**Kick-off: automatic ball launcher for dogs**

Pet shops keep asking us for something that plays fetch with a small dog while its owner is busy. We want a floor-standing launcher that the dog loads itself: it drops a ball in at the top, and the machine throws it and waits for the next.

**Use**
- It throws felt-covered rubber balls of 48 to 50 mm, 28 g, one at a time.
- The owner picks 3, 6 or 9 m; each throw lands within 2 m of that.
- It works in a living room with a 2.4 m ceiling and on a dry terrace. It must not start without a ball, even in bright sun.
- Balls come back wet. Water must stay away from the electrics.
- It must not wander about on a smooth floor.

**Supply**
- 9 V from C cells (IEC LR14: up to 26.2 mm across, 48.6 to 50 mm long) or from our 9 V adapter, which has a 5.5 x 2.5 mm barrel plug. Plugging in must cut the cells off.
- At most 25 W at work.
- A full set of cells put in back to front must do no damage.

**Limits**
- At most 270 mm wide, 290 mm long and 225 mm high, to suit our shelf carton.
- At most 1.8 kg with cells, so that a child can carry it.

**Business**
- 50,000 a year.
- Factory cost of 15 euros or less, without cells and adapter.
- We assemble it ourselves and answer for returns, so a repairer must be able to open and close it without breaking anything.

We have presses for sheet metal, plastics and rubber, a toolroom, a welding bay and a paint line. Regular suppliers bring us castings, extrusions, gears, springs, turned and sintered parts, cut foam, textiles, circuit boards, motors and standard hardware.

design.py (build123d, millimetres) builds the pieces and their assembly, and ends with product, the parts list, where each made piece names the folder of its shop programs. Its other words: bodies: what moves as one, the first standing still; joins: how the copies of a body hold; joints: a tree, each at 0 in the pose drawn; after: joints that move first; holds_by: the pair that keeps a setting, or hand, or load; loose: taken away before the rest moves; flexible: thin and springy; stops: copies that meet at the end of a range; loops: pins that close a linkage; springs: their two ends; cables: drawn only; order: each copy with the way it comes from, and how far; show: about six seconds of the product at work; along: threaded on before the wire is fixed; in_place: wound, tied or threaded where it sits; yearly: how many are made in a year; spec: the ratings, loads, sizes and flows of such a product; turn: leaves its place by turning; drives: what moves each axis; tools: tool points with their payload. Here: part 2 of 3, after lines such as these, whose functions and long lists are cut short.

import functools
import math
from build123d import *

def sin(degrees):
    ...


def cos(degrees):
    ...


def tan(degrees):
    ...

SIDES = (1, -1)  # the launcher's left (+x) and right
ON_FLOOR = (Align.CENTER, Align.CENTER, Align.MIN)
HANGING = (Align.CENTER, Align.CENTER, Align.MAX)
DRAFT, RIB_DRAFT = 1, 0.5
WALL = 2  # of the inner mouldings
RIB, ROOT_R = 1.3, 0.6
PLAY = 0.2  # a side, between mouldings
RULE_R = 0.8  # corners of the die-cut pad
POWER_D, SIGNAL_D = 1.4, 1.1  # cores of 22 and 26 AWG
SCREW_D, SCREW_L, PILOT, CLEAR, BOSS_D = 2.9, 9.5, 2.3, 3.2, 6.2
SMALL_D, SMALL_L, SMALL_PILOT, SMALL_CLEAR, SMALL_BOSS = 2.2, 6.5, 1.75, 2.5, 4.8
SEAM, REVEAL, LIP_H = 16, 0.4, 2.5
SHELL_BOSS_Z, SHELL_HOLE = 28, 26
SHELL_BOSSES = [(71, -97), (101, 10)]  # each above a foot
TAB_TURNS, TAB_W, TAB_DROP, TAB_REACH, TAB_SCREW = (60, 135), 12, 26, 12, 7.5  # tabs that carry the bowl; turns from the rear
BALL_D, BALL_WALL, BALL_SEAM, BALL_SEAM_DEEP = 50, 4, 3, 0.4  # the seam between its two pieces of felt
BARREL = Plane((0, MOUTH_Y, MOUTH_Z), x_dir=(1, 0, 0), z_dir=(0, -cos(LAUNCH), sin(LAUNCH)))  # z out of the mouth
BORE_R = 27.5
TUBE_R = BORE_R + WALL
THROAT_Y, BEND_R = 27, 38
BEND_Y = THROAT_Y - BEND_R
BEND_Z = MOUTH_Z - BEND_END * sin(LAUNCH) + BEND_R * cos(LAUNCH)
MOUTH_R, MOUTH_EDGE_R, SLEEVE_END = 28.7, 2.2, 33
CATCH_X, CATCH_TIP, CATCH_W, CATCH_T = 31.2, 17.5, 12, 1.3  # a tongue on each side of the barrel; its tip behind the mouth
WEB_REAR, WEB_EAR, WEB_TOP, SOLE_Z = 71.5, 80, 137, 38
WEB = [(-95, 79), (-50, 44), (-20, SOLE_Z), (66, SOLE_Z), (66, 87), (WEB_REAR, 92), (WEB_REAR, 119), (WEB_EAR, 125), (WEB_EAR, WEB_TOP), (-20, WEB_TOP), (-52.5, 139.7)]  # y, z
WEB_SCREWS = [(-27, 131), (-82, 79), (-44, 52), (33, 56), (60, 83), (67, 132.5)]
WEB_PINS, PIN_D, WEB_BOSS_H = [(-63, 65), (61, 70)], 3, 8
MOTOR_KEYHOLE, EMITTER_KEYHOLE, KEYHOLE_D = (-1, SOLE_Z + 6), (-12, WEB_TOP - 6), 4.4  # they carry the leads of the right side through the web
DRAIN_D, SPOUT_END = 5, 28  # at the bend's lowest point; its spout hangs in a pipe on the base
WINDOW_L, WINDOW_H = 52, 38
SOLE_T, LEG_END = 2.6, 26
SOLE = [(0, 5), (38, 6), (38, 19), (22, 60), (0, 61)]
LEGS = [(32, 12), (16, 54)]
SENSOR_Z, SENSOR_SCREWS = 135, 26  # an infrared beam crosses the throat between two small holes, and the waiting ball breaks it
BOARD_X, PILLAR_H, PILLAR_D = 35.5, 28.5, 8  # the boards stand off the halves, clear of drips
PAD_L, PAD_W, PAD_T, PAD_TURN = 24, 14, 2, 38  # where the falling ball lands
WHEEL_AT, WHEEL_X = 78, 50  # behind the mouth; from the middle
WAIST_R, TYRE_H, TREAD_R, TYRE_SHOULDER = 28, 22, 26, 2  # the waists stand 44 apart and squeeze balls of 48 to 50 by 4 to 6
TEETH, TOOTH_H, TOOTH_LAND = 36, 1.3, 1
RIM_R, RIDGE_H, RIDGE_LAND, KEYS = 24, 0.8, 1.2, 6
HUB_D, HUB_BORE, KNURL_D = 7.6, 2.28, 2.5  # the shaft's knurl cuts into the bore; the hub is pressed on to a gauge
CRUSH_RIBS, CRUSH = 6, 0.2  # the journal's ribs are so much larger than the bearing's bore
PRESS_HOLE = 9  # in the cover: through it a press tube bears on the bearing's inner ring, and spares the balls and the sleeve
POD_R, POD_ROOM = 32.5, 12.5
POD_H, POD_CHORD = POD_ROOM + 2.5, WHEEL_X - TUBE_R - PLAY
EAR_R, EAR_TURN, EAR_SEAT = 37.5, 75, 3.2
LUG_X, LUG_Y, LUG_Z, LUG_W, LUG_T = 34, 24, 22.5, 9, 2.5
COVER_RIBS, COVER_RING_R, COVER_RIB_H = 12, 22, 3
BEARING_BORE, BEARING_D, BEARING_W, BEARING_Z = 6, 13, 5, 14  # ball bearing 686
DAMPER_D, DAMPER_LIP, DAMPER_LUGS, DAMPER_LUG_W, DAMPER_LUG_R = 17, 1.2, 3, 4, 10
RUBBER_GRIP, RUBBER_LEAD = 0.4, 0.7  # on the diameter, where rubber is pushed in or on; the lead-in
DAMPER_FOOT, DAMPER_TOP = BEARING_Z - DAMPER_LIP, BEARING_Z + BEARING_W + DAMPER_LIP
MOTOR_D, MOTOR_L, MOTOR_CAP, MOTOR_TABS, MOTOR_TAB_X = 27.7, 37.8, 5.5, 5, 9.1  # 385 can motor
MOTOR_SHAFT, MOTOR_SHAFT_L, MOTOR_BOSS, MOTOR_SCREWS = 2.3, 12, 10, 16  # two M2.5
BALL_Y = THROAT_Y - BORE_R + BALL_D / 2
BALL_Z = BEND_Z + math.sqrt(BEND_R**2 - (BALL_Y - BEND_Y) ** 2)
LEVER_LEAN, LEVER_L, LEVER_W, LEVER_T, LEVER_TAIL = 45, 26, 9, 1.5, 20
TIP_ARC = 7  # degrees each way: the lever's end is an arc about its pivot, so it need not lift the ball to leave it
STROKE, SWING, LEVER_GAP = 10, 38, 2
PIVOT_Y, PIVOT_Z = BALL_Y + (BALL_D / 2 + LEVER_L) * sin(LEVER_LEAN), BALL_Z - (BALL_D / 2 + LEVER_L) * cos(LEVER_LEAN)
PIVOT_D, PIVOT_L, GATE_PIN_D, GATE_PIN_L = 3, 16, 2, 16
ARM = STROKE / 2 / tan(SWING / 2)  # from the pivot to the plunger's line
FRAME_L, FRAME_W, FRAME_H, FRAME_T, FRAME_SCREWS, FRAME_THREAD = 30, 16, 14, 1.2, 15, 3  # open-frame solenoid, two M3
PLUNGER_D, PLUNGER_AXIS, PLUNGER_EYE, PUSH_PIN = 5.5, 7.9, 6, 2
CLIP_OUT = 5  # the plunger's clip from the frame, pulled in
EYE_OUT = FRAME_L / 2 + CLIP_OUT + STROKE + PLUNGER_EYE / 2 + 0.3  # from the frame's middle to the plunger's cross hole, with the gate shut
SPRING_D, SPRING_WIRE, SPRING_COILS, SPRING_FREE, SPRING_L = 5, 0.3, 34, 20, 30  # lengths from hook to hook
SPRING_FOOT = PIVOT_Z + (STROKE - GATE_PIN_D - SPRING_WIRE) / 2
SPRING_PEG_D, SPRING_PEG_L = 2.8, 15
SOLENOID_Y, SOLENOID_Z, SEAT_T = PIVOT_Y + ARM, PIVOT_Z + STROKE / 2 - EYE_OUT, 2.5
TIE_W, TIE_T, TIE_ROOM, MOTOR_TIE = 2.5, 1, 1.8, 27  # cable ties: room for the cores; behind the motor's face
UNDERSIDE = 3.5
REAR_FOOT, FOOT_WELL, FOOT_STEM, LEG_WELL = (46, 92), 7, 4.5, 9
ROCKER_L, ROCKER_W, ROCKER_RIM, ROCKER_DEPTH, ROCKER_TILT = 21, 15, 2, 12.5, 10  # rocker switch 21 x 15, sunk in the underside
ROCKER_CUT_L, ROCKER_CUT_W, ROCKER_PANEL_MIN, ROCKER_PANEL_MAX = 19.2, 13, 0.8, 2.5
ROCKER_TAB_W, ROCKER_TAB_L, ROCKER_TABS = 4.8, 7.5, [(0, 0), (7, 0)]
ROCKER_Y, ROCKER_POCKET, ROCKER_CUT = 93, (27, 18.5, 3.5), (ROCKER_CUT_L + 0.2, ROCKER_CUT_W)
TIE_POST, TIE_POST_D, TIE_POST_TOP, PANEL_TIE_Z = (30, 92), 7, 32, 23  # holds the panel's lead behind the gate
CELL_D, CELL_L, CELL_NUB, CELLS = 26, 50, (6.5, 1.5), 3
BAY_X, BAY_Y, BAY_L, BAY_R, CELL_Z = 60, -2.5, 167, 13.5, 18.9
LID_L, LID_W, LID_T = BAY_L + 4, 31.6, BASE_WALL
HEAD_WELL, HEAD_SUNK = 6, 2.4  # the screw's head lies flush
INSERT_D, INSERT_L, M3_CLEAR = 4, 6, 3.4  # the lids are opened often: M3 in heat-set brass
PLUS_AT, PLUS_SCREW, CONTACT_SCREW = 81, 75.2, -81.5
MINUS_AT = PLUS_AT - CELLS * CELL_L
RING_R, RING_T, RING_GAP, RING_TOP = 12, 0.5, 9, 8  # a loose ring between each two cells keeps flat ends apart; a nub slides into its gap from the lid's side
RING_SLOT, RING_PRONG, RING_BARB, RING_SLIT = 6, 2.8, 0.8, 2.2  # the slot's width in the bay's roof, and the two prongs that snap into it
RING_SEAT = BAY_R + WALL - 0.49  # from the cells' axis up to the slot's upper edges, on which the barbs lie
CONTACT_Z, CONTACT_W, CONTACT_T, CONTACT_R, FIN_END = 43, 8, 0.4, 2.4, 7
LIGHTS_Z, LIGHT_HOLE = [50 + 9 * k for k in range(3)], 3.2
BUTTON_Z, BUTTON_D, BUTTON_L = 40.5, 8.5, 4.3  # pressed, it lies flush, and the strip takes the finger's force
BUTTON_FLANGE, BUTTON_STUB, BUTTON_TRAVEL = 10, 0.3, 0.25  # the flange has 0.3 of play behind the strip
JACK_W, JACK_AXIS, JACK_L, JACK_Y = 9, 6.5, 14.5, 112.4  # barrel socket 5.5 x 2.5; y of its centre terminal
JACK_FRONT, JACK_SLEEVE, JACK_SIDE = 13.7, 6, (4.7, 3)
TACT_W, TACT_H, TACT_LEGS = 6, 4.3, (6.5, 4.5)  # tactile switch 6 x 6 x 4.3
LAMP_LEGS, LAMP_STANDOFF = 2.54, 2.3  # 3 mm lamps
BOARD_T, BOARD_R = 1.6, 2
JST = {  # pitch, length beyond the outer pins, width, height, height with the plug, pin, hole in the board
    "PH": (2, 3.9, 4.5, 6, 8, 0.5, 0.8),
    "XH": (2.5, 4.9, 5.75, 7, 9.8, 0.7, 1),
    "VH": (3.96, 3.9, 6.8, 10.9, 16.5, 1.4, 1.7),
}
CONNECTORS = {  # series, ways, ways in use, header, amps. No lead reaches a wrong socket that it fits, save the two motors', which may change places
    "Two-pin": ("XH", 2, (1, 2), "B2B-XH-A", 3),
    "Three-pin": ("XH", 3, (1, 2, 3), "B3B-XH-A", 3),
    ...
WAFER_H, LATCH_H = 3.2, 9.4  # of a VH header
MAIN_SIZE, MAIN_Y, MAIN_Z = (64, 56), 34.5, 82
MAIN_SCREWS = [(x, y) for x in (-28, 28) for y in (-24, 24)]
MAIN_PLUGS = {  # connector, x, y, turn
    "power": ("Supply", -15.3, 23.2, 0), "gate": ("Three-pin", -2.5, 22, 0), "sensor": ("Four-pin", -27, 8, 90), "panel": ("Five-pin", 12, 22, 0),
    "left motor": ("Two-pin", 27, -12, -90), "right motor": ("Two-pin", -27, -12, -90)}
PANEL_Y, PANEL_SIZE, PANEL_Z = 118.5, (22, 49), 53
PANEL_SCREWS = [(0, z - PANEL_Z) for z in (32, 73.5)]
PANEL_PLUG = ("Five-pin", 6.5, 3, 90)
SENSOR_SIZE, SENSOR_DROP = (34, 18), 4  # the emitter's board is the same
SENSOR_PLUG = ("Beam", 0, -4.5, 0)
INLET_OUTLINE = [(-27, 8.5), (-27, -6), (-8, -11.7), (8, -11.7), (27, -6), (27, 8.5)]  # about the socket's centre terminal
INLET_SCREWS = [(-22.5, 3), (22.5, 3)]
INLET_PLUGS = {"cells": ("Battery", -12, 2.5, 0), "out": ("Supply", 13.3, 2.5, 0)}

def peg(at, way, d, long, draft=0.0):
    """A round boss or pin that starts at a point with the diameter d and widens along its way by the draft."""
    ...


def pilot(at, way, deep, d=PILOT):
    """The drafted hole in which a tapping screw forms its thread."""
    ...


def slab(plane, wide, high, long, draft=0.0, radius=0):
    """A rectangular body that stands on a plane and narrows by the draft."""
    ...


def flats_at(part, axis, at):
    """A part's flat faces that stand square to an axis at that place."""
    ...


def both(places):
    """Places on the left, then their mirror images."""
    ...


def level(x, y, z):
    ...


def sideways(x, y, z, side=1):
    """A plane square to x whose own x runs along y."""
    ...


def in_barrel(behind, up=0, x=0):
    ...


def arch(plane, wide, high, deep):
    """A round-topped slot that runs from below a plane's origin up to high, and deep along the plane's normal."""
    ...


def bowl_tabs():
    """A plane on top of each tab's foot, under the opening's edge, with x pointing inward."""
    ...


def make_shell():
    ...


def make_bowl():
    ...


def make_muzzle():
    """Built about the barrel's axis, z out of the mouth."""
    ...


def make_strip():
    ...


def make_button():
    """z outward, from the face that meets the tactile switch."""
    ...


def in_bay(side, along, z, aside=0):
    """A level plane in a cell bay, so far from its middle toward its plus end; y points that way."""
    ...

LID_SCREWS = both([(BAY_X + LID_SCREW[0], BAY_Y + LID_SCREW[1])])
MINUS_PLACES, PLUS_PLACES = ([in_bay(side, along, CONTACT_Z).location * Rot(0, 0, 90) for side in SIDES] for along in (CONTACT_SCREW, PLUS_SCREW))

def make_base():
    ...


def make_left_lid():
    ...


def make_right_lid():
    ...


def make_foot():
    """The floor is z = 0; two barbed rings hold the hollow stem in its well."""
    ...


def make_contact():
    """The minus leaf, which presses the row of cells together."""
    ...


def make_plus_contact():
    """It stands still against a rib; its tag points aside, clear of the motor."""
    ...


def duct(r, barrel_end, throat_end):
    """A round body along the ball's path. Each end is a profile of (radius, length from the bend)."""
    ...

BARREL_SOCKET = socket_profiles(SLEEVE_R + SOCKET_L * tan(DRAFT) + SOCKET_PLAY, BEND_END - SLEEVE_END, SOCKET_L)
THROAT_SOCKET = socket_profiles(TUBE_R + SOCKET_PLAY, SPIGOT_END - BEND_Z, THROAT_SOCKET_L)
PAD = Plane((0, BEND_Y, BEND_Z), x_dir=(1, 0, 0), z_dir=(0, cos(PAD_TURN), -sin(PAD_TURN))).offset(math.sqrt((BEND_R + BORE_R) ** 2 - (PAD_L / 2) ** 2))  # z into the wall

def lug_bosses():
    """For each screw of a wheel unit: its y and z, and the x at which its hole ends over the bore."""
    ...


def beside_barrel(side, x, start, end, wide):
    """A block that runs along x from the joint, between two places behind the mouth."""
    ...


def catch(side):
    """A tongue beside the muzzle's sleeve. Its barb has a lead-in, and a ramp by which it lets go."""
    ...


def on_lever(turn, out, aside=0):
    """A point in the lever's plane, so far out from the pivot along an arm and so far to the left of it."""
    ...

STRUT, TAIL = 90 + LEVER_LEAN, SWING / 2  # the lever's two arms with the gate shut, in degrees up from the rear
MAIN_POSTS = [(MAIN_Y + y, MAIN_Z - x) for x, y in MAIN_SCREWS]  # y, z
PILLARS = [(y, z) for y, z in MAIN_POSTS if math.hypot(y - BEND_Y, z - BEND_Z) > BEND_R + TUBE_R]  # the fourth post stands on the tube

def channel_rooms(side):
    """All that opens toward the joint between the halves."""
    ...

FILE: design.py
def make_channel(side):
    out, back = (side, 0, 0), (-side, 0, 0)
    joint = Plane.YZ
    with BuildPart() as half:
        with BuildSketch(joint) as web:
            Polygon(*WEB, align=None)
            fillet(vertices(), 4)
            for at, edge in ((MOTOR_KEYHOLE, SOLE_Z), (EMITTER_KEYHOLE, WEB_TOP)):
                with Locations(at):
                    Circle(KEYHOLE_D / 2, mode=Mode.SUBTRACT)
                with Locations((at[0], edge)):
                    Rectangle(POWER_D + PLAY, 2 * abs(edge - at[1]), mode=Mode.SUBTRACT)
        extrude(amount=WALL, dir=out)
        add(duct(TUBE_R, BARREL_SOCKET[0], THROAT_SOCKET[0]))
        split(bisect_by=joint, keep=Keep.TOP if side > 0 else Keep.BOTTOM)
        tube = half.faces().filter_by(lambda face: face.geom_type != GeomType.PLANE and face.area > 100).edges()
        fillet([edge for edge in flats_at(half, Axis.X, side * WALL).edges() if edge in tube], ROOT_R)
        with BuildPart():  # the drain's spout
            with BuildSketch(Plane.XZ.offset(-BEND_Y)):
                r, top = DRAIN_D / 2 + WALL, BEND_Z - BEND_R - BORE_R
                Polygon((0, SPOUT_END - 0.5), (r - 0.8, SPOUT_END), (r, SPOUT_END + 0.8), (r, top), (0, top), align=None)
            revolve(axis=Axis((0, BEND_Y, 0), (0, 0, 1)))
            split(bisect_by=joint, keep=Keep.TOP if side > 0 else Keep.BOTTOM)
        with BuildSketch(joint):  # thicker over the lever's gap
            add(web.sketch_local)
            with Locations((PIVOT_Y, PIVOT_Z + 8.5)):
                Rectangle(30, 42, mode=Mode.INTERSECT)
        extrude(amount=WALL + LEVER_GAP / 2, dir=out)
        with BuildPart():  # sole, legs and gussets
            with BuildSketch(Plane.XY.offset(SOLE_Z)):
                Polygon(*[(side * x, y) for x, y in SOLE[::side]], align=None)
            extrude(amount=SOLE_T, dir=(0, 0, 1))
            split(bisect_by=Plane((0, 0, SOLE_Z + SOLE_T), z_dir=(side * sin(DRAFT), 0, cos(DRAFT))), keep=Keep.BOTTOM)
            add([peg((side * x, y, LEG_END), (0, 0, 1), BOSS_D, SOLE_Z - LEG_END + 1, RIB_DRAFT) for x, y in LEGS])
        for (x, y), top in zip(LEGS, (80, 108)):
            with BuildPart():
                add(slab(sideways(0, y, (SOLE_Z + 1 + top) / 2, side), WALL, top - SOLE_Z - 1, x + 5, RIB_DRAFT))
                split(bisect_by=Plane((side * (x + 4), y, SOLE_Z), z_dir=(side * cos(12), 0, sin(12))), keep=Keep.BOTTOM)
        add(slab(Plane(PAD.origin + PAD.z_dir * (PAD_T + WALL - 2), x_dir=PAD.y_dir, z_dir=out), PAD_L + 2 * WALL, 4, PAD_W / 2 + WALL, DRAFT))
        add(peg((side * (PIVOT_L / 2 + WALL), PIVOT_Y, PIVOT_Z), back, PIVOT_D + 2 * WALL, PIVOT_L / 2 + WALL, DRAFT))
        add([peg((side * LUG_X, y, z), back, BOSS_D, LUG_X - floor + 9, RIB_DRAFT) for y, z, floor in lug_bosses()])
        add(peg((side * (BOARD_X - LAMP_STANDOFF - 1), THROAT_Y, SENSOR_Z), back, 5.6, 7, DRAFT))  # a hood round the beam's lamp
        holes = [peg((side * BOARD_X, THROAT_Y, SENSOR_Z), back, LIGHT_HOLE + PLAY, 10, -RIB_DRAFT)]
        posts = [(THROAT_Y + end * SENSOR_SCREWS / 2, SENSOR_Z, 9) for end in SIDES]
        if side > 0:
            add([peg((WALL + WEB_BOSS_H, y, z), back, BOSS_D, WEB_BOSS_H + 1, DRAFT) for y, z in WEB_SCREWS])
            add(peg((SPRING_PEG_L, SOLENOID_Y, SPRING_FOOT + SPRING_L - (SPRING_WIRE + SPRING_PEG_D) / 2 - (SPRING_PEG_L - PLUNGER_AXIS) * tan(RIB_DRAFT)), back, SPRING_PEG_D, SPRING_PEG_L, RIB_DRAFT))
            add([peg((0, y, z), back, PIN_D, WALL, -5) for y, z in WEB_PINS])
            add([peg((PILLAR_H, y, z), back, PILLAR_D, PILLAR_H, DRAFT) for y, z in PILLARS])
            posts += [(y, z, BOARD_X - PILLAR_H) for y, z in MAIN_POSTS]
        else:
            add(slab(sideways(0, SOLENOID_Y - 1, SOLENOID_Z, side), FRAME_W + 4, FRAME_L + 2, SEAT_T, DRAFT, 2))  # the solenoid's seat
            holes += [peg((0, SOLENOID_Y, SOLENOID_Z + end * FRAME_SCREWS / 2), out, M3_CLEAR, SEAT_T) for end in SIDES]
            holes += [peg((0, y, z), out, CLEAR, WALL) for y, z in WEB_SCREWS] + [peg((0, y, z), out, PIN_D + PLAY, WALL) for y, z in WEB_PINS]
        add([peg((side * BOARD_X, y, z), back, SMALL_BOSS, deep + 3, DRAFT) for y, z, deep in posts])
        holes += [pilot((side * BOARD_X, y, z), back, deep, SMALL_PILOT) for y, z, deep in posts]
        for room in channel_rooms(side):
            add(room, mode=Mode.SUBTRACT)
        holes += [pilot((side * LUG_X, y, z), back, LUG_X - floor) for y, z, floor in lug_bosses()]
        holes += [pilot((side * x, y, LEG_END), (0, 0, 1), SOLE_Z - LEG_END) for x, y in LEGS]
        add(holes, mode=Mode.SUBTRACT)
        with BuildSketch(Plane(in_barrel(WHEEL_AT, 0, side * 10), x_dir=BARREL.z_dir, z_dir=out)):  # the wheel's window
            SlotOverall(WINDOW_L, WINDOW_H)
        extrude(amount=TUBE_R, taper=-DRAFT, mode=Mode.SUBTRACT)
        add(beside_barrel(side, BOARD_X, CATCH_TIP, SLEEVE_END + 0.4, CATCH_W + 3), mode=Mode.SUBTRACT)
        add(catch(side))
    return half.part


def make_left_channel():
    return make_channel(1)


def make_right_channel():
    return make_channel(-1)


EARS = [(EAR_R * cos(EAR_TURN), end * EAR_R * sin(EAR_TURN)) for end in SIDES]
CHORD = Plane((-POD_CHORD, 0, 0), z_dir=(cos(DRAFT), 0, -sin(DRAFT)))  # where a pod is cut off toward the barrel


def pod():
    """What cup and cover share: a drum that opens toward -z and toward the barrel at -x, with two lugs."""
    with BuildPart() as drum:
        add(peg((0, 0, 0), (0, 0, 1), 2 * (POD_R + WALL), POD_H, -DRAFT))
        fillet(drum.faces().sort_by(Axis.Z)[-1].edges(), 1)
        split(bisect_by=CHORD)
        face = LUG_X - WHEEL_X
        for y in (-LUG_Y, LUG_Y):
            add(slab(level(face + LUG_T / 2, y, LUG_Z + LUG_W / 2).reverse(), LUG_T - 0.08, LUG_W, LUG_Z + LUG_W / 2 - POD_ROOM - 1, -RIB_DRAFT))
            add(peg((face - 1, y, LUG_Z), (1, 0, 0), CLEAR, LUG_T + 2), mode=Mode.SUBTRACT)
    return drum.part


def pod_room():
    return peg((0, 0, 0), (0, 0, 1), 2 * POD_R, POD_ROOM, -DRAFT)


def make_motor_cup():
    """Built rim down; the motor seats on its top."""
    with BuildPart() as cup:
        add(pod())
        add([peg((x, y, 0), (0, 0, 1), BOSS_D + 0.6, POD_H - 1, -RIB_DRAFT) for x, y in EARS])
        add([peg((x, y, 0), (0, 0, -1), 5, 1, -5) for x, y in EARS])  # spigots that centre the cover
        add(peg((0, 0, POD_H), (0, 0, 1), MOTOR_D + 4, 4, -DRAFT))  # collar round the motor
        add([slab(Plane(Pos(0, 0, POD_H - 1) * Rot(0, 0, turn) * Pos(23.5, 0, 0)), 18, RIB, COVER_RIB_H + 1, DRAFT) for turn in (-90, -45, 0, 45, 90)])
        add([pod_room(), peg((0, 0, POD_H), (0, 0, 1), MOTOR_D + 0.5, 4, DRAFT)], mode=Mode.SUBTRACT)
        holes = [peg((0, 0, POD_ROOM), (0, 0, 1), MOTOR_BOSS + 0.1, 3)] + [peg((end * MOTOR_SCREWS / 2, 0, POD_ROOM), (0, 0, 1), 2.8, 3) for end in SIDES]
        add(holes + [pilot((x, y, -1), (0, 0, 1), POD_H - 2) for x, y in EARS], mode=Mode.SUBTRACT)
    return cup.part


def keyed_sketch(grow):
    """The outline of the bearing's sleeve, with its lugs."""
    with BuildSketch() as sketch:
        Circle(DAMPER_D / 2 + grow)
        with PolarLocations(DAMPER_LUG_R - 2, DAMPER_LUGS):
            Rectangle(4 + 2 * grow, DAMPER_LUG_W + 2 * grow)
    return sketch.sketch


def damper_pocket():
    with BuildPart() as pocket:
        with BuildSketch(Plane.XY.offset(POD_ROOM)):
            add(keyed_sketch(0))
        extrude(amount=DAMPER_TOP - POD_ROOM, taper=RIB_DRAFT)
        with BuildSketch(Plane.XY.offset(POD_ROOM)):  # lead-in
            add(keyed_sketch(RUBBER_LEAD))
        extrude(amount=1.6, taper=30)
    return pocket.part


def make_wheel_cover():
    with BuildPart() as cover:
        add(pod())
        with BuildPart():  # ribs
            for r in (COVER_RING_R, POD_R):
                add(peg((0, 0, POD_H), (0, 0, 1), 2 * r + RIB, COVER_RIB_H, -DRAFT) - peg((0, 0, POD_H), (0, 0, 1), 2 * r - RIB, COVER_RIB_H, DRAFT))
            with Locations((0, 0, POD_H)), PolarLocations(POD_R / 2 + 4, COVER_RIBS, start_angle=15):
                add(slab(Plane.XY, POD_R - 8, RIB, COVER_RIB_H, DRAFT))
            split(bisect_by=CHORD)
        with BuildSketch(Plane.XY.offset(POD_H)):
            add(keyed_sketch(WALL))
        extrude(amount=DAMPER_TOP + WALL - POD_H, taper=DRAFT)
        add([peg((x, y, 0), (0, 0, 1), 9.6, POD_H - 1.5, -DRAFT) for x, y in EARS])
        add([pod_room(), damper_pocket()], mode=Mode.SUBTRACT)
        for x, y in EARS:
            add([peg((x, y, EAR_SEAT), (0, 0, 1), 6.2, POD_H + COVER_RIB_H, RIB_DRAFT), peg((x, y, 0), (0, 0, 1), CLEAR, EAR_SEAT), peg((x, y, 0), (0, 0, 1), 5.2, 1.2)], mode=Mode.SUBTRACT)
        add(peg((0, 0, DAMPER_TOP), (0, 0, 1), PRESS_HOLE, WALL, DRAFT), mode=Mode.SUBTRACT)
    return cover.part


def make_bearing_sleeve():
    """In the wheel's coordinates; drawn as moulded, tight on the bearing and in the cover. A lip at each end holds the outer ring."""
    with BuildPart() as sleeve:
        with BuildSketch(Plane.XY.offset(DAMPER_FOOT)):
            add(keyed_sketch(RUBBER_GRIP / 2))
        extrude(amount=DAMPER_TOP - DAMPER_FOOT)
        add(peg((0, 0, BEARING_Z), (0, 0, 1), BEARING_D - RUBBER_GRIP, BEARING_W), mode=Mode.SUBTRACT)
        add(peg((0, 0, POD_ROOM), (0, 0, 1), BEARING_D - 1.6, 10), mode=Mode.SUBTRACT)
        chamfer(sleeve.faces().sort_by(Axis.Z)[0].inner_wires()[0].edges(), 0.5)
    return sleeve.part


def rim_body():
    """The core's rim as the tyre sees it: crowned for draft, with a ridge and keys that lock the rubber."""
    half, lean = TYRE_H / 2, TYRE_H / 2 * tan(DRAFT)
    with BuildPart() as body:
        with BuildSketch(Plane.XZ):
            upper = [(RIM_R + RIDGE_H, RIDGE_LAND / 2), (RIM_R, RIDGE_LAND / 2 + RIDGE_H), (RIM_R - lean, half), (0, half)]
            Polygon(*upper, *[(r, -z) for r, z in upper[::-1]], align=None)
        revolve(axis=Axis.Z)
        with PolarLocations(RIM_R - 0.5, KEYS):
            add([peg((0, 0, 0), (0, 0, way), 3, half - 3, -DRAFT) for way in SIDES])
    return body.part


def make_wheel_core():
    half, inner = TYRE_H / 2, RIM_R - 2.5
    hub_end = 3 - POD_H
    with BuildPart() as core:
        add(rim_body())
        add([peg((0, 0, way * WALL / 2), (0, 0, way), 2 * inner, half, DRAFT) for way in SIDES], mode=Mode.SUBTRACT)
        add([peg((0, 0, hub_end), (0, 0, 1), HUB_D - 0.6, -hub_end, RIB_DRAFT), peg((0, 0, BEARING_Z), (0, 0, -1), HUB_D, BEARING_Z, RIB_DRAFT)])
        add(peg((0, 0, BEARING_Z), (0, 0, 1), BEARING_BORE - PLAY, BEARING_W + 0.5, -RIB_DRAFT))  # journal
        chamfer(core.faces().sort_by(Axis.Z)[-1].edges(), 0.4)
        with Locations((0, 0, BEARING_Z)), PolarLocations((BEARING_BORE + CRUSH - 1) / 2, CRUSH_RIBS):
            add(peg((0, 0, 0), (0, 0, 1), 1, BEARING_W - 1, -RIB_DRAFT))
        with Locations((0, 0, WALL / 2)), PolarLocations(inner / 2 + 2, 4, start_angle=45):
            add(slab(Plane.XY, inner - 2, RIB, 6, DRAFT))
        holes = [peg((0, 0, hub_end), (0, 0, 1), HUB_BORE, MOTOR_SHAFT_L - 2), peg((0, 0, hub_end), (0, 0, 1), HUB_BORE + 0.8, 0.5, -45)]
        holes.append(peg((0, 0, 0), (0, 0, 1), 2.8, BEARING_Z + BEARING_W + 1, RIB_DRAFT))
        holes += [peg((end * MOTOR_SCREWS / 2, 0, -WALL), (0, 0, 1), 5, 2 * WALL) for end in SIDES]  # a driver reaches the motor's screws through these
        for hole in holes:
            add(hole, mode=Mode.SUBTRACT)
    return core.part


def make_tyre():
    """A hollow tread that fits the ball, with grooves that follow it."""
    centre = WAIST_R + TREAD_R
    groove = 2 * math.pi * WAIST_R / TEETH - TOOTH_LAND
    with BuildPart() as cutter:
        with BuildSketch():
            half = [(WAIST_R - TOOTH_H, TOOTH_LAND / 2), (WAIST_R, groove / 2), (WAIST_R + 0.3, groove / 2 + 0.3)]
            Polygon(*half, *[(x, -y) for x, y in half[::-1]], align=None)
        revolve(axis=Axis((centre, 0, 0), (0, 1, 0)))
        split(bisect_by=Plane.YZ.offset(WAIST_R + 5), keep=Keep.BOTTOM)
    with BuildPart() as tyre:
        with BuildSketch(Plane.XZ):
            Rectangle(WAIST_R + TYRE_SHOULDER, TYRE_H, align=(Align.MIN, Align.CENTER))
            chamfer(vertices().group_by(Axis.X)[-1], TYRE_SHOULDER - 0.3)
            with Locations((centre, 0)):
                Circle(TREAD_R, mode=Mode.SUBTRACT)
        revolve(axis=Axis.Z)
        with PolarLocations(0, TEETH):
            add(cutter.part, mode=Mode.SUBTRACT)
        add(rim_body(), mode=Mode.SUBTRACT)
    return tyre.part


MITRE = LEVER_W / 2 / sin((STRUT - TAIL) / 2)
LEVER_OUTLINE = [  # x, y, radius
    *[(*on_lever(TAIL, LEVER_TAIL, edge * LEVER_W / 2), 3) for edge in (-1, 1)], (*on_lever((STRUT + TAIL) / 2, MITRE), 2),
    *[(*on_lever(STRUT, LEVER_L / cos(TIP_ARC) - abs(aside) * tan(TIP_ARC), aside), 1 if aside else LEVER_L) for aside in (-LEVER_W / 2, 0, LEVER_W / 2)],
    (*on_lever((STRUT + TAIL) / 2, -MITRE), LEVER_W / 2)]
LEVER_HOLE, LEVER_SLOT_W, LEVER_SLOT = PIVOT_D + PLAY, GATE_PIN_D + 0.3, (ARM - 0.4, ARM / cos(TAIL) + 0.4)


def make_lever():
    """About its pivot; x points to the rear and y up."""
    with BuildPart() as lever:
        with BuildSketch():
            Polygon(*[(x, y) for x, y, _ in LEVER_OUTLINE], align=None)
            for x, y, r in LEVER_OUTLINE:
                fillet(vertices().sort_by_distance((x, y))[0], r)
            Circle(LEVER_HOLE / 2, mode=Mode.SUBTRACT)
            with Locations(on_lever(TAIL, sum(LEVER_SLOT) / 2)):
                SlotCenterToCenter(LEVER_SLOT[1] - LEVER_SLOT[0], LEVER_SLOT_W, rotation=TAIL, mode=Mode.SUBTRACT)
        extrude(amount=LEVER_T)
    return lever.part


def make_return_spring():
    """As fitted with the gate shut."""
    with BuildPart() as spring:
        Cylinder(SPRING_D / 2, SPRING_L, align=ON_FLOOR)
        Cylinder(SPRING_D / 2 - SPRING_WIRE, SPRING_L, align=ON_FLOOR, mode=Mode.SUBTRACT)
    return spring.part


def make_landing_pad():
    return slab(Plane.XY, PAD_W, PAD_L, PAD_T, radius=RULE_R)


def make_cell_ring():
    """About the cells' axis, y up; two barbed prongs hang it in the bay's roof."""
    with BuildPart() as ring:
        with BuildSketch():
            Circle(RING_R)
            with Locations((0, RING_TOP)):
                Rectangle(3 * RING_R, RING_R, align=(Align.CENTER, Align.MIN), mode=Mode.SUBTRACT)
            half = [(RING_PRONG, RING_TOP - 1), (RING_PRONG, RING_SEAT), (RING_PRONG + RING_BARB, RING_SEAT), (RING_PRONG - 0.6, RING_SEAT + 2)]
            Polygon(*half, *[(-x, y) for x, y in half[::-1]], align=None)
            with Locations((0, RING_TOP)):
                Rectangle(RING_SLIT, RING_R, align=(Align.CENTER, Align.MIN), mode=Mode.SUBTRACT)
            Circle(RING_GAP / 2, mode=Mode.SUBTRACT)
            Rectangle(RING_GAP, 2 * RING_R, align=(Align.CENTER, Align.MAX), mode=Mode.SUBTRACT)
        extrude(amount=RING_T)
    return ring.part


def plug_pins(connector, x=0, y=0, turn=0):
    """The pins of a header, from pin 1 on."""
    series, ways, used, *_ = CONNECTORS[connector]
    return [(x + along * cos(turn), y + along * sin(turn)) for along in ((k - (ways + 1) / 2) * JST[series][0] for k in used)]


def jst(connector):
    """A connector's length, and its series' sizes from the width on."""
    series, ways, *_ = CONNECTORS[connector]
    pitch, beyond, *sizes = JST[series]
    return (ways - 1) * pitch + beyond, *sizes


def plug_holes(*plugs):
    return [(*pin, jst(plug[0])[-1]) for plug in plugs for pin in plug_pins(*plug)]


def lamp_legs(x, y):
    return [(x - LAMP_LEGS / 2, y), (x + LAMP_LEGS / 2, y)]


def drill_board(blank, screws, leads, slots=()):
    """A bare board with its screw holes, and holes of (x, y, d) and slots of (x, y, turn) for the parts that are pieces of their own."""
    with BuildPart() as board:
        with BuildSketch():
            add(blank)
            fillet(vertices(), BOARD_R)
            for x, y, d in [(x, y, SMALL_CLEAR) for x, y in screws] + leads:
                with Locations((x, y)):
                    Circle(d / 2, mode=Mode.SUBTRACT)
            for x, y, turn in slots:
                with Locations((x, y)):
                    SlotOverall(3, 1, rotation=turn, mode=Mode.SUBTRACT)
        extrude(amount=BOARD_T)
    return board.part


def board_outline(size):
    return [(x * size[0] / 2, y * size[1] / 2) for x, y in ((-1, -1), (1, -1), (1, 1), (-1, 1))]


def flat(points):
    return Face(Wire.make_polygon(points))


PANEL_LIGHTS = [(0, z - PANEL_Z) for z in LIGHTS_Z]
PANEL_TACT = (0, BUTTON_Z - PANEL_Z)
SENSOR_EYE = (0, SENSOR_DROP)
SENSOR_HOLES = [(end * SENSOR_SCREWS / 2, SENSOR_DROP) for end in SIDES]


def make_main_board():
    return drill_board(flat(board_outline(MAIN_SIZE)), MAIN_SCREWS, plug_holes(*MAIN_PLUGS.values()))


def make_panel_board():
    leads = plug_holes(PANEL_PLUG) + [(*leg, 0.9) for at in PANEL_LIGHTS for leg in lamp_legs(*at)]
    leads += [(PANEL_TACT[0] + a * TACT_LEGS[0] / 2, PANEL_TACT[1] + b * TACT_LEGS[1] / 2, 1.1) for a in SIDES for b in SIDES]
    return drill_board(flat(board_outline(PANEL_SIZE)), PANEL_SCREWS, leads)


def make_sensor_board():
    leads = plug_holes(SENSOR_PLUG) + [(*leg, 0.9) for leg in lamp_legs(*SENSOR_EYE)]
    return drill_board(flat(board_outline(SENSOR_SIZE)), SENSOR_HOLES, leads)


def make_emitter_board():
    return make_sensor_board()


def make_inlet_board():
    slots = [(0, 0, 0), (0, -JACK_SLEEVE, 0), (JACK_SIDE[0], -JACK_SIDE[1], 90)]
    return drill_board(flat(INLET_OUTLINE), INLET_SCREWS, plug_holes(*INLET_PLUGS.values()), slots)


# Bought parts


def make_screw(d, long, head, high, pointed=True):
    """A pan head with a cross recess; the head bears on z = 0."""
    with BuildPart() as screw:
        with BuildSketch(Plane.XZ):
            tip = [(0.1 * d, -long), (d / 2, 0.8 * d - long)] if pointed else [(0.38 * d, -long), (d / 2, 0.12 * d - long)]
            Polygon((0, -long), *tip, (d / 2, 0), (head / 2, 0), (head / 2, high), (0, high), align=None)
        revolve(axis=Axis.Z)
        fillet(screw.faces().sort_by(Axis.Z)[-1].edges(), 0.45 * high)
        with BuildSketch(Plane.XY.offset(high)):
            Rectangle(0.5 * head, 0.12 * head)
            Rectangle(0.12 * head, 0.5 * head)
        extrude(amount=-0.55 * high, mode=Mode.SUBTRACT)
    return screw.part


def make_motor():
    with BuildPart() as motor:
        Cylinder(MOTOR_D / 2, MOTOR_L - MOTOR_CAP, align=HANGING)
        fillet(motor.faces().sort_by(Axis.Z)[-1].edges(), 0.9)
        Cylinder(MOTOR_D / 2 - 0.5, MOTOR_L, align=HANGING)
        Cylinder(MOTOR_BOSS / 2, 2, align=ON_FLOOR)
        Cylinder(MOTOR_BOSS / 2, MOTOR_L + MOTOR_TABS / 2, align=HANGING)
        Cylinder(MOTOR_SHAFT / 2 + 0.02, 6, mode=Mode.SUBTRACT)
        with Locations(*[(end * MOTOR_TAB_X, 0, -MOTOR_L) for end in SIDES]):
            Box(0.4, 2.8, MOTOR_TABS, align=HANGING)
        with GridLocations(MOTOR_SCREWS, 0, 2, 1):
            Cylinder(1.25, 6, mode=Mode.SUBTRACT)
    return motor.part


def make_motor_shaft():
    with BuildPart() as shaft:
        with Locations((0, 0, MOTOR_SHAFT_L)):
            Cylinder(MOTOR_SHAFT / 2, MOTOR_SHAFT_L + 2.9, align=HANGING)
        chamfer(shaft.edges().group_by(Axis.Z)[-1], 0.2)
        with BuildSketch(Plane.XY.offset(4)):  # straight knurl
            with PolarLocations(0, 4, angular_range=120):
                RegularPolygon(KNURL_D / 2, 3)
        extrude(amount=MOTOR_SHAFT_L - 5)
    return shaft.part


def make_bearing_ring(bore, outside):
    with BuildPart() as ring:
        Cylinder(outside / 2, BEARING_W, align=ON_FLOOR)
        Cylinder(bore / 2, BEARING_W, align=ON_FLOOR, mode=Mode.SUBTRACT)
        chamfer(ring.edges().filter_by(GeomType.CIRCLE), 0.15)
    return ring.part


def make_solenoid_frame():
    """The base lies on z = 0 and the plunger leaves toward +x."""
    with BuildPart() as frame:
        Box(FRAME_L, FRAME_W, FRAME_T, align=ON_FLOOR)
        for x, side in ((-FRAME_L / 2, Align.MIN), (FRAME_L / 2, Align.MAX)):
            with Locations((x, 0, 0)):
                Box(FRAME_T, FRAME_W, FRAME_H, align=(side, Align.CENTER, Align.MIN))
        with Locations((-FRAME_SCREWS / 2, 0, 0), (FRAME_SCREWS / 2, 0, 0)):
            Cylinder(FRAME_THREAD / 2, 3 * FRAME_T, mode=Mode.SUBTRACT)
        with Locations(Location((-FRAME_L / 2, 0, PLUNGER_AXIS), (0, 90, 0))):
            Cylinder(PLUNGER_D / 2, 0.3 * FRAME_L, align=ON_FLOOR)  # fixed core, which the plunger meets
            Cylinder(PUSH_PIN / 2 + 0.1, FRAME_L, mode=Mode.SUBTRACT)
        with Locations(Location((FRAME_L / 2, 0, PLUNGER_AXIS), (0, 90, 0))):
            Cylinder(PLUNGER_D / 2 + 0.1, 4 * FRAME_T, mode=Mode.SUBTRACT)
    return frame.part


def make_solenoid_coil():
    inside, across = FRAME_L - 2 * FRAME_T, 2 * (FRAME_H - PLUNGER_AXIS)
    with BuildPart() as coil:
        with Locations(Location((0, 0, PLUNGER_AXIS), (0, 90, 0))):
            Cylinder(across / 2 - 0.4, inside)
            with Locations((0, 0, 0.5 - inside / 2), (0, 0, inside / 2 - 0.5)):
                Box(across, FRAME_W - 0.5, 1)  # the bobbin's ends
            Cylinder(PLUNGER_D / 2 + 0.1, inside, mode=Mode.SUBTRACT)
        with Locations(*[Location((x, 0.3 * FRAME_W, FRAME_H - 2), (-90, 0, 0)) for x in (inside / 2 - 1.5, inside / 2 - 3.5)]):
            Cylinder(0.6, 20 + 0.2 * FRAME_W, align=ON_FLOOR)  # stubs of the leads
    return coil.part


def make_plunger():
    """In the frame's coordinates, pulled in."""
    clip = FRAME_L / 2 + CLIP_OUT
    with BuildPart() as plunger:
        with Locations(Location((-0.2 * FRAME_L, 0, PLUNGER_AXIS), (0, 90, 0))):
            Cylinder(PLUNGER_D / 2, 0.2 * FRAME_L + clip + PLUNGER_EYE, align=ON_FLOOR)
            Cylinder(PUSH_PIN / 2, 0.3 * FRAME_L + STROKE + 1, align=HANGING)  # push pin
        with Locations(Location((clip, 0, PLUNGER_AXIS), (0, 90, 0))):
            Cylinder(PLUNGER_D / 2 + 1.6, 0.6, align=ON_FLOOR)  # clip
        with Locations((clip + PLUNGER_EYE, 0, PLUNGER_AXIS)):
            Box(PLUNGER_EYE - 1, 0.3 * PLUNGER_D, PLUNGER_D, align=(Align.MAX, Align.CENTER, Align.CENTER), mode=Mode.SUBTRACT)  # slot for the link
        with Locations(Location((clip + PLUNGER_EYE / 2 + 0.3, 0, PLUNGER_AXIS), (90, 0, 0))):
            Cylinder(GATE_PIN_D / 2, PLUNGER_D, mode=Mode.SUBTRACT)
    return plunger.part


def make_pivot_pin():
    with BuildPart() as pin:
        Cylinder(PIVOT_D / 2, PIVOT_L, align=ON_FLOOR)
        chamfer(pin.edges().filter_by(GeomType.CIRCLE), 0.3)
    return pin.part


def make_gate_pin():
    """A solid grooved pin: its grooved half grips in the plunger, and the lever runs on its plain half."""
    with BuildPart() as pin:
        Cylinder(GATE_PIN_D / 2, GATE_PIN_L, align=HANGING)
        chamfer(pin.edges().filter_by(GeomType.CIRCLE), 0.2)
        with PolarLocations(GATE_PIN_D / 2, 3):
            Box(0.3, 0.2, GATE_PIN_L / 2, align=HANGING, mode=Mode.SUBTRACT)
    return pin.part


def make_insert():
    with BuildPart() as insert:
        Cylinder(INSERT_D / 2, INSERT_L, align=HANGING)
        Cylinder(1.5, INSERT_L, align=HANGING, mode=Mode.SUBTRACT)
    return insert.part


def make_tie(d):
    """A cable tie round a can or pillar of the diameter d and the cores that lie along its +x side."""
    r = (d + TIE_ROOM) / 2
    with BuildPart() as tie:
        with Locations((TIE_ROOM / 2, 0, 0)):
            Cylinder(r + TIE_T, TIE_W)
            with Locations((-r - 1.8, 0, 0)):
                Box(3.6, 5, 4.7)
            Cylinder(r, TIE_W, mode=Mode.SUBTRACT)
    return tie.part


def make_rocker_housing():
    """Its rim seats on z = 0."""
    with BuildPart() as housing:
        with Locations((0, 0, ROCKER_RIM / 2)):
            Box(ROCKER_L, ROCKER_W, ROCKER_RIM)
        fillet(housing.edges().filter_by(Axis.Z), 1)
        chamfer(housing.faces().sort_by(Axis.Z)[-1].edges(), 0.5)
        with Locations((0, 0, -ROCKER_DEPTH / 2)):
            Box(ROCKER_CUT_L - 0.3, ROCKER_CUT_W - 0.3, ROCKER_DEPTH)
        with BuildSketch(Plane.XZ):  # snap wedges at both ends; their slopes take every panel thickness
            end = ROCKER_CUT_L / 2 - 0.2
            Polygon((end, -ROCKER_PANEL_MIN), (end + 0.75, -ROCKER_PANEL_MAX - 0.4), (end, -ROCKER_DEPTH * 0.65), align=None)
            mirror(about=Plane.YZ)
        extrude(amount=ROCKER_CUT_W * 0.22, both=True)
        with Locations((0, 0, -2.5 - ROCKER_L / 10)):  # well for the rocker
            Box(ROCKER_CUT_L - 2.3, ROCKER_CUT_W - 1.7, ROCKER_L, align=ON_FLOOR, mode=Mode.SUBTRACT)
        with Locations(Location((0, 0, ROCKER_RIM / 2), (90, 0, 0))):
            Cylinder(0.65, ROCKER_CUT_W - 0.8, mode=Mode.SUBTRACT)  # the rocker's pivots snap in here
        with Locations(*[(x, y, -ROCKER_DEPTH - ROCKER_TAB_L / 2) for x, y in ROCKER_TABS]):
            Box(0.8, ROCKER_TAB_W, ROCKER_TAB_L)
        with Locations(*[Location((x, y, -ROCKER_DEPTH - ROCKER_TAB_L * 0.6), (0, 90, 0)) for x, y in ROCKER_TABS]):
            Cylinder(ROCKER_TAB_W / 7, 2, mode=Mode.SUBTRACT)
    return housing.part


def make_rocker():
    r, slope = ROCKER_CUT_L / 2 - 1.3, tan(ROCKER_TILT)
    top = ROCKER_RIM / 2 + 0.3  # height of the V's bottom above the pivot
    with BuildPart() as untilted:
        with BuildSketch(Plane.XZ):
            Circle(r)
            Polygon((0, top), (r, top + r * slope), (r, -2), (-r, -2), (-r, top + r * slope), align=None, mode=Mode.INTERSECT)
        extrude(amount=ROCKER_CUT_W / 2 - 1, both=True)
        with Locations(Location((0, 0, 0), (90, 0, 0))):
            Cylinder(0.6, ROCKER_CUT_W - 0.9)
        with BuildSketch(Plane(Location((0.55 * r, 0, top + 0.55 * r * slope), (0, -ROCKER_TILT, 0)))):
            Rectangle(r * 0.4, 0.6)  # I: on
        extrude(amount=-0.2, mode=Mode.SUBTRACT)
        with BuildSketch(Plane(Location((-0.55 * r, 0, top + 0.55 * r * slope), (0, ROCKER_TILT, 0)))):
            Circle(r * 0.2)  # O: off
            Circle(r * 0.2 - 0.5, mode=Mode.SUBTRACT)
        extrude(amount=-0.2, mode=Mode.SUBTRACT)
    with BuildPart() as rocker:
        with Locations(Location((0, 0, ROCKER_RIM / 2), (0, -ROCKER_TILT, 0))):
            add(untilted.part)
    return rocker.part


def make_jack():
    """On the board's top, its centre terminal at the origin; the plug enters from -y."""
    face = Plane((0, -JACK_FRONT, 0), x_dir=(-1, 0, 0), z_dir=(0, 1, 0))
    with BuildPart() as jack:
        add([arch(face, JACK_W, JACK_AXIS + JACK_W / 2, JACK_L), slab(face, JACK_W, 2 * JACK_AXIS + JACK_W, 3.5)])
        split(bisect_by=Plane.XY)
        add(peg((0, -JACK_FRONT, JACK_AXIS), (0, 1, 0), 6.4, 9.5), mode=Mode.SUBTRACT)
        with Locations((JACK_SIDE[0], -JACK_SIDE[1], 0)):
            Box(0.4, 3.6, 3.5, align=ON_FLOOR, mode=Mode.SUBTRACT)
    return jack.part


def make_jack_contacts():
    with BuildPart() as metal:
        add(peg((0, 1 - JACK_FRONT, JACK_AXIS), (0, 1, 0), 2.45, 8.5))
        fillet(metal.edges().group_by(Axis.Y)[0], 0.6)
        with Locations((0, 0, 0), (0, -JACK_SLEEVE, 0)):
            Box(2.4, 0.4, 3.5, align=HANGING)
        with Locations((JACK_SIDE[0], -JACK_SIDE[1], 0)):
            Box(0.4, 2.4, 3.5, align=HANGING)
            Box(0.4, 3.6, 3.5, align=ON_FLOOR)
    return metal.part


def make_tact_body():
    with BuildPart() as body:
        Box(TACT_W, TACT_W, 3.5, align=ON_FLOOR)
        add(peg((0, 0, 2.7 - BUTTON_TRAVEL), (0, 0, 1), 3.7, 2), mode=Mode.SUBTRACT)
        with Locations((0, 0, 1.3)), GridLocations(TACT_LEGS[0] - 0.3, TACT_LEGS[1], 2, 2):
            Box(0.6, 0.7, 4.6, align=HANGING)
    return body.part


def make_tact_plunger():
    return peg((0, 0, 2.7), (0, 0, 1), 3.5, TACT_H - 2.7)


def make_lamp():
    """A leaded 3 mm lamp or phototransistor, its flange on z = 0."""
    with BuildPart() as lamp:
        Cylinder(1.5, 5.2, align=ON_FLOOR)
        fillet(lamp.faces().sort_by(Axis.Z)[-1].edges(), 1.4)
        Cylinder(1.9, 1, align=ON_FLOOR)
        with Locations(*lamp_legs(0, 0)):
            Box(0.5, 0.5, 4, align=HANGING)
    return lamp.part


def make_socket(connector):
    """A JST header on the board's top. Two slots in its shroud key the plug; a VH header is a wafer with a ramp for the plug's latch."""
    long, wide, high, _, pin_d, _ = jst(connector)
    with BuildPart() as socket:
        if CONNECTORS[connector][0] == "VH":
            add([slab(level(0, -1.4, 0), long, wide, WAFER_H), slab(level(0, 2.85, 0), long - 2.4, 1.7, LATCH_H)])
            add([peg((x, y, -3.7), (0, 0, 1), pin_d, high + 3.7) for x, y in plug_pins(connector)])
        else:
            add(slab(level(0, -0.5, 0), long, wide, high))
            add([slab(level(0, -0.5, 2), long - 1.6, wide - 1.55, high), *(slab(level(x, wide / 2 - 0.9, 3), 1.4, 2, high) for x in (2.45 - long / 2, long / 2 - 2.45))], mode=Mode.SUBTRACT)
            add([peg((x, y, -3.4), (0, 0, 1), pin_d, high + 2.4) for x, y in plug_pins(connector)])
    return socket.part


def make_plug(connector):
    """A JST housing as it sits on its header; its crimp contacts grip the pins."""
    long, wide, high, mated, pin_d, _ = jst(connector)
    with BuildPart() as plug:
        if CONNECTORS[connector][0] == "VH":
            add(slab(level(0, -1.5, WAFER_H), long, wide - 0.2, mated - WAFER_H))
            add([slab(level(0, 3.4, LATCH_H + 1), 4, 3.4, 1.5), slab(level(0, 4.5, LATCH_H - 4), 4, 1.2, 10)])  # latch
        else:
            add([slab(level(0, -0.5, 2), long - 1.8, wide - 1.75, mated - 2), slab(level(0, -0.5, mated - 1), long - 0.2, wide - 0.95, 1)])
            add([slab(level(x, wide / 2 - 1.1, 3.2), 1, 1, high - 3) for x in (2.45 - long / 2, long / 2 - 2.45)])
        add([peg((x, y, 2), (0, 0, 1), pin_d - 0.02, high - 1.5) for x, y in plug_pins(connector)], mode=Mode.SUBTRACT)
    return plug.part


def make_cell():
    with BuildPart() as cell:
        Cylinder(CELL_D / 2, CELL_L - CELL_NUB[1], align=ON_FLOOR)
        fillet(cell.edges().filter_by(GeomType.CIRCLE), 1)
        Cylinder(CELL_NUB[0] / 2, CELL_L, align=ON_FLOOR)
    return cell.part

def make_ball():
    with BuildPart() as ball:
        Sphere(BALL_D / 2)
        Sphere(BALL_D / 2 - BALL_WALL, mode=Mode.SUBTRACT)
        reach = (BALL_D / 2 + BALL_SEAM - BALL_SEAM_DEEP) * cos(45)
        for k in range(4):  # the seam: four half circles, above and below in turn
            way = Vector(sin(90 * k), cos(90 * k), 0)
            with BuildSketch(Plane((way + way.cross(Axis.Z.direction)) * reach, z_dir=(0, 0, 1))):
                Circle(BALL_SEAM)
            revolve(axis=Axis((0, 0, 0), way * (-1) ** (k + 1)), revolution_arc=180, mode=Mode.SUBTRACT)
    return ball.part


# Where the pieces stand


def facing(at, way):
    """The place of a screw whose head points that way."""
    return Plane(at, z_dir=way).location


def on_top(board, plug):
    return board * Location((plug[1], plug[2], BOARD_T), (0, 0, plug[3]))


def on_back(board, plug):
    return board * Location((plug[1], plug[2], 0), (0, 0, plug[3])) * Rot(180, 0, 0)


WHEELS = [Plane(in_barrel(WHEEL_AT, 0, side * WHEEL_X), x_dir=(side, 0, 0), z_dir=BARREL.y_dir).location for side in SIDES]
MOTORS = [wheel * Pos(0, 0, -POD_H) for wheel in WHEELS]
SOLENOID = Plane((0, SOLENOID_Y, SOLENOID_Z), x_dir=(0, 0, 1), z_dir=(1, 0, 0)).location
MAIN_BOARD = Plane((BOARD_X, MAIN_Y, MAIN_Z), x_dir=(0, 0, -1), z_dir=(1, 0, 0)).location
MOTOR_TIES = [Plane(in_barrel(WHEEL_AT, -POD_H - MOTOR_TIE, side * WHEEL_X), x_dir=-BARREL.z_dir, z_dir=BARREL.y_dir).location for side in SIDES]
PANEL_TIE = Location((*TIE_POST, PANEL_TIE_Z), (0, 0, 90))
TIED_D = TIE_POST_D + 2 * (TIE_POST_TOP - PANEL_TIE_Z) * tan(RIB_DRAFT)
INLET_BOARD = Location((0, JACK_Y, SEAM - BOARD_T), (0, 0, 180))
PANEL_BOARD = Plane((0, PANEL_Y - BOARD_T, PANEL_Z), x_dir=(-1, 0, 0), z_dir=(0, 1, 0)).location
SENSOR_BOARD, EMITTER_BOARD = BEAM_BOARDS = [Plane((side * (BOARD_X + BOARD_T), THROAT_Y, SENSOR_Z - SENSOR_DROP), x_dir=(0, -side, 0), z_dir=(-side, 0, 0)).location for side in SIDES]
TACT = PANEL_BOARD * Pos(*PANEL_TACT, BOARD_T)
ROCKER = Location((0, ROCKER_Y, UNDERSIDE + ROCKER_POCKET[2]), (180, 0, 0))
PLUGS = {
    **{name: (plug[0], on_top(MAIN_BOARD, plug)) for name, plug in MAIN_PLUGS.items()},
    **{name: (plug[0], on_top(INLET_BOARD, plug)) for name, plug in INLET_PLUGS.items()},
    "at sensor": (SENSOR_PLUG[0], on_back(SENSOR_BOARD, SENSOR_PLUG)),
    "at emitter": (SENSOR_PLUG[0], on_back(EMITTER_BOARD, SENSOR_PLUG)),
    "at panel": (PANEL_PLUG[0], on_back(PANEL_BOARD, PANEL_PLUG)),
}


def plug_places(connector):
    return [place for kind, place in PLUGS.values() if kind == connector]


if __name__ == "__main__":
    screw, small_screw = make_screw(SCREW_D, SCREW_L, 5.5, 2.4), make_screw(SMALL_D, SMALL_L, 4.2, 1.8)
    motor_screw, solenoid_screw, lid_screw = make_screw(2.5, 5, 5, 2.1, False), make_screw(3, 4, 5.6, 2.4, False), make_screw(3, 8, 5.6, 2.4, False)
    motor, shaft, cup, cover, core, tyre = make_motor(), make_motor_shaft(), make_motor_cup(), make_wheel_cover(), make_wheel_core(), make_tyre()
    inner_ring, outer_ring, sleeve = make_bearing_ring(BEARING_BORE, 8.2), make_bearing_ring(8.26, BEARING_D), make_bearing_sleeve()
    foot, contact, plus_contact, cell, lamp, insert, motor_tie = make_foot(), make_contact(), make_plus_contact(), make_cell(), make_lamp(), make_insert(), make_tie(MOTOR_D)
    cell_ring = make_cell_ring()
    sockets, plugs = {kind: make_socket(kind) for kind in CONNECTORS}, {kind: make_plug(kind) for kind in CONNECTORS}
    assembly = Compound(children=[
        Location() * make_base(),  # Base-1
        Location() * make_shell(),  # Shell-1
        Location() * make_bowl(),  # Bowl-1
        BARREL.location * make_muzzle(),  # Muzzle-1
        Location() * make_strip(),  # Rear strip-1
        TACT * Pos(0, 0, TACT_H) * make_button(),  # Button-1
        Location((BAY_X, BAY_Y, UNDERSIDE)) * make_left_lid(),  # Left cell lid-1
        Location((-BAY_X, BAY_Y, UNDERSIDE)) * make_right_lid(),  # Right cell lid-1
        *[Location((x, y, 0)) * foot for x, y in both([*SHELL_BOSSES, REAR_FOOT])],  # Foot
        Location() * make_left_channel(),  # Left channel-1
        Location() * make_right_channel(),  # Right channel-1
        PAD.location * make_landing_pad(),  # Landing pad-1
        *[wheel * Rot(180, 0, 0) * cup for wheel in WHEELS],  # Motor cup
        *[wheel * cover for wheel in WHEELS],  # Wheel cover
        *[place * motor for place in MOTORS],  # Motor
        *[place * shaft for place in MOTORS],  # Motor shaft
        *[wheel * core for wheel in WHEELS],  # Wheel core
        *[wheel * tyre for wheel in WHEELS],  # Tyre
        *[wheel * Pos(0, 0, BEARING_Z) * inner_ring for wheel in WHEELS],  # Bearing inner ring
        *[wheel * Pos(0, 0, BEARING_Z) * outer_ring for wheel in WHEELS],  # Bearing outer ring
        *[wheel * sleeve for wheel in WHEELS],  # Bearing sleeve
        SOLENOID * make_solenoid_frame(),  # Solenoid-1
        SOLENOID * make_solenoid_coil(),  # Solenoid coil-1
        SOLENOID * Location((STROKE, PLUNGER_AXIS, PLUNGER_AXIS), (90, 0, 0)) * make_plunger(),  # Plunger-1
        Location((PLUNGER_AXIS, SOLENOID_Y, SPRING_FOOT), (0, 0, 90)) * make_return_spring(),  # Return spring-1
        SOLENOID * Pos(EYE_OUT, 0, PLUNGER_AXIS + PLUNGER_D / 2) * make_gate_pin(),  # Gate pin-1
        sideways(-LEVER_T / 2, PIVOT_Y, PIVOT_Z).location * make_lever(),  # Gate lever-1
        sideways(-PIVOT_L / 2, PIVOT_Y, PIVOT_Z).location * make_pivot_pin(),  # Pivot pin-1
        *[place * motor_tie for place in MOTOR_TIES],  # Motor tie
        PANEL_TIE * make_tie(TIED_D),  # Panel tie-1
        *[place * contact for place in MINUS_PLACES],  # Cell contact
        *[place * plus_contact for place in PLUS_PLACES],  # Plus contact
        *[in_bay(side, MINUS_AT + k * CELL_L, CELL_Z).location * Rot(-90, 0, 0) * cell for side in SIDES for k in range(CELLS)],  # Cell
        *[in_bay(side, PLUS_AT - k * CELL_L - RING_T, CELL_Z).location * Rot(90, 0, 0) * cell_ring for side in SIDES for k in range(1, CELLS)],  # Cell ring
        ROCKER * make_rocker_housing(),  # Power switch-1
        ROCKER * Location((0, 0, ROCKER_RIM / 2), (0, 2 * ROCKER_TILT, 0)) * Pos(0, 0, -ROCKER_RIM / 2) * make_rocker(),  # Rocker-1
        MAIN_BOARD * make_main_board(),  # Main board-1
        INLET_BOARD * make_inlet_board(),  # Inlet board-1
        PANEL_BOARD * make_panel_board(),  # Panel board-1
        SENSOR_BOARD * make_sensor_board(),  # Sensor board-1
        EMITTER_BOARD * make_emitter_board(),  # Emitter board-1
        INLET_BOARD * Pos(0, 0, BOARD_T) * make_jack(),  # Power socket-1
        INLET_BOARD * Pos(0, 0, BOARD_T) * make_jack_contacts(),  # Power socket contacts-1
        TACT * make_tact_body(),  # Tactile switch-1
        TACT * make_tact_plunger(),  # Tactile plunger-1
        *[PANEL_BOARD * Pos(*at, BOARD_T + LAMP_STANDOFF) * lamp for at in PANEL_LIGHTS],  # Distance light
        EMITTER_BOARD * Pos(*SENSOR_EYE, BOARD_T + LAMP_STANDOFF) * lamp,  # Infrared emitter-1
        SENSOR_BOARD * Pos(*SENSOR_EYE, BOARD_T + LAMP_STANDOFF) * lamp,  # Phototransistor-1
        *[place * sockets["Two-pin"] for place in plug_places("Two-pin")],  # Two-pin header
        *[place * sockets["Three-pin"] for place in plug_places("Three-pin")],  # Three-pin header
        *[place * sockets["Four-pin"] for place in plug_places("Four-pin")],  # Four-pin header
        *[place * sockets["Five-pin"] for place in plug_places("Five-pin")],  # Five-pin header
        *[place * sockets["Beam"] for place in plug_places("Beam")],  # Beam header
        *[place * sockets["Battery"] for place in plug_places("Battery")],  # Battery header
        *[place * sockets["Supply"] for place in plug_places("Supply")],  # Supply header
        *[place * plugs["Two-pin"] for place in plug_places("Two-pin")],  # Two-pin plug
        *[place * plugs["Three-pin"] for place in plug_places("Three-pin")],  # Three-pin plug
        *[place * plugs["Four-pin"] for place in plug_places("Four-pin")],  # Four-pin plug
        *[place * plugs["Five-pin"] for place in plug_places("Five-pin")],  # Five-pin plug
        *[place * plugs["Beam"] for place in plug_places("Beam")],  # Beam plug
        *[place * plugs["Battery"] for place in plug_places("Battery")],  # Battery plug
        *[place * plugs["Supply"] for place in plug_places("Supply")],  # Supply plug
        *[facing((x, y, SHELL_BOSS_Z - WALL), (0, 0, -1)) * screw for x, y in both(SHELL_BOSSES)],  # Shell screw
        *[facing((x, y, LEG_END - WALL), (0, 0, -1)) * screw for x, y in both(LEGS)],  # Leg screw
        *[facing(plane.from_local_coords((TAB_SCREW, 0, -WALL)), (0, 0, -1)) * screw for plane in bowl_tabs()],  # Bowl screw
        *[facing((-WALL, y, z), (-1, 0, 0)) * screw for y, z in WEB_SCREWS],  # Channel screw
        *[facing((side * (LUG_X + LUG_T), y, z), (side, 0, 0)) * screw for side in SIDES for y, z, _ in lug_bosses()],  # Lug screw
        *[wheel * Pos(x, y, EAR_SEAT) * screw for wheel in WHEELS for x, y in EARS],  # Cover screw
        *[place * Pos(0, 0, CONTACT_T) * screw for place in MINUS_PLACES + PLUS_PLACES],  # Contact screw
        *[facing((x, y, UNDERSIDE + HEAD_SUNK + LID_T), (0, 0, -1)) * insert for x, y in LID_SCREWS],  # Lid insert
        *[facing((x, y, UNDERSIDE + HEAD_SUNK), (0, 0, -1)) * lid_screw for x, y in LID_SCREWS],  # Lid screw
        *[MAIN_BOARD * Pos(*at, BOARD_T) * small_screw for at in MAIN_SCREWS],  # Board screw
        *[INLET_BOARD * Pos(*at, BOARD_T) * small_screw for at in INLET_SCREWS],  # Inlet screw
        *[PANEL_BOARD * Location(at, (180, 0, 0)) * small_screw for at in PANEL_SCREWS],  # Panel screw
        *[board * Location(at, (180, 0, 0)) * small_screw for board in BEAM_BOARDS for at in SENSOR_HOLES],  # Sensor screw
        *[wheel * Pos(end * MOTOR_SCREWS / 2, 0, -POD_ROOM) * motor_screw for wheel in WHEELS for end in SIDES],  # Motor screw
        *[facing((-SEAT_T, SOLENOID_Y, SOLENOID_Z + end * FRAME_SCREWS / 2), (-1, 0, 0)) * solenoid_screw for end in SIDES],  # Solenoid screw
        Location((0, BALL_Y, BALL_Z)) * make_ball(),  # Ball-1
    ])


def wire(d, colour, points, first, last):
    """One core through points on the frame, leaving its first terminal and reaching its last one along the given ways."""
    points = [Vector(p) for p in points]
    ways = [Vector(first), *((b - a) / (b - a).dot(b - a) + (c - b) / (c - b).dot(c - b) for a, b, c in zip(points, points[1:], points[2:])), Vector(last)]
    return {"d": d, "finish": f"{colour} plastic", "through": [["frame", [round(v, 2) for v in p], [round(v, 3) for v in way.normalized()]] for p, way in zip(points, ways)]}


def spot(place, *local):
    return (place * Pos(*local)).position


def pin(plug, number):
    """Where a core enters a plug."""
    connector, place = PLUGS[plug]
    return spot(place, *plug_pins(connector)[number - 1], jst(connector)[3])


def under_tie(tie, d, core, turn):
    """Three points of a core that passes under a tie, so many degrees round what it is tied to."""
    return [spot(tie, (d + core + PLAY) / 2 * cos(turn), (d + core + PLAY) / 2 * sin(turn), along) for along in (-TIE_W, 0, TIE_W)]


def motor_lead(side, number):
    """From its tab up the can, under the tie. The two motors are wired opposite ways, so that both treads run toward the mouth."""
    plug, way = pin("left motor" if side > 0 else "right motor", number), 1 if number == 1 else -1
    tab = in_barrel(WHEEL_AT + 1.4, -POD_H - MOTOR_L - MOTOR_TABS + 1.5, side * WHEEL_X + way * MOTOR_TAB_X)
    rise = [in_barrel(WHEEL_AT + along, -POD_H - MOTOR_L + up, side * WHEEL_X + way * x) for along, up, x in ((9, -3.5, 6), (14.7, 1, 2))]
    can = under_tie(MOTOR_TIES[side < 0], MOTOR_D, POWER_D, -3 * way)
    if side > 0:
        run = [(WHEEL_X + way, -34, 53), (53 + way, 2, 52), (56 + way, 16, plug.Z - 0.5)]
    else:
        through = [(x, MOTOR_KEYHOLE[0] - 0.8 * way, MOTOR_KEYHOLE[1]) for x in (-WALL - 1, WALL + 1)]
        run = [(way - WHEEL_X, -34, 53), (-36 + way, -9 - way, 48), *through, (38, 4 - way, 46), (49 + way, 11, 62), (53 + way, 14, 88), (55 + way, 19, plug.Z - 5)]
    return wire(POWER_D, ("red", "black")[number - 1], [tab, *rise, *can, *run, plug], -BARREL.z_dir, RIGHT)
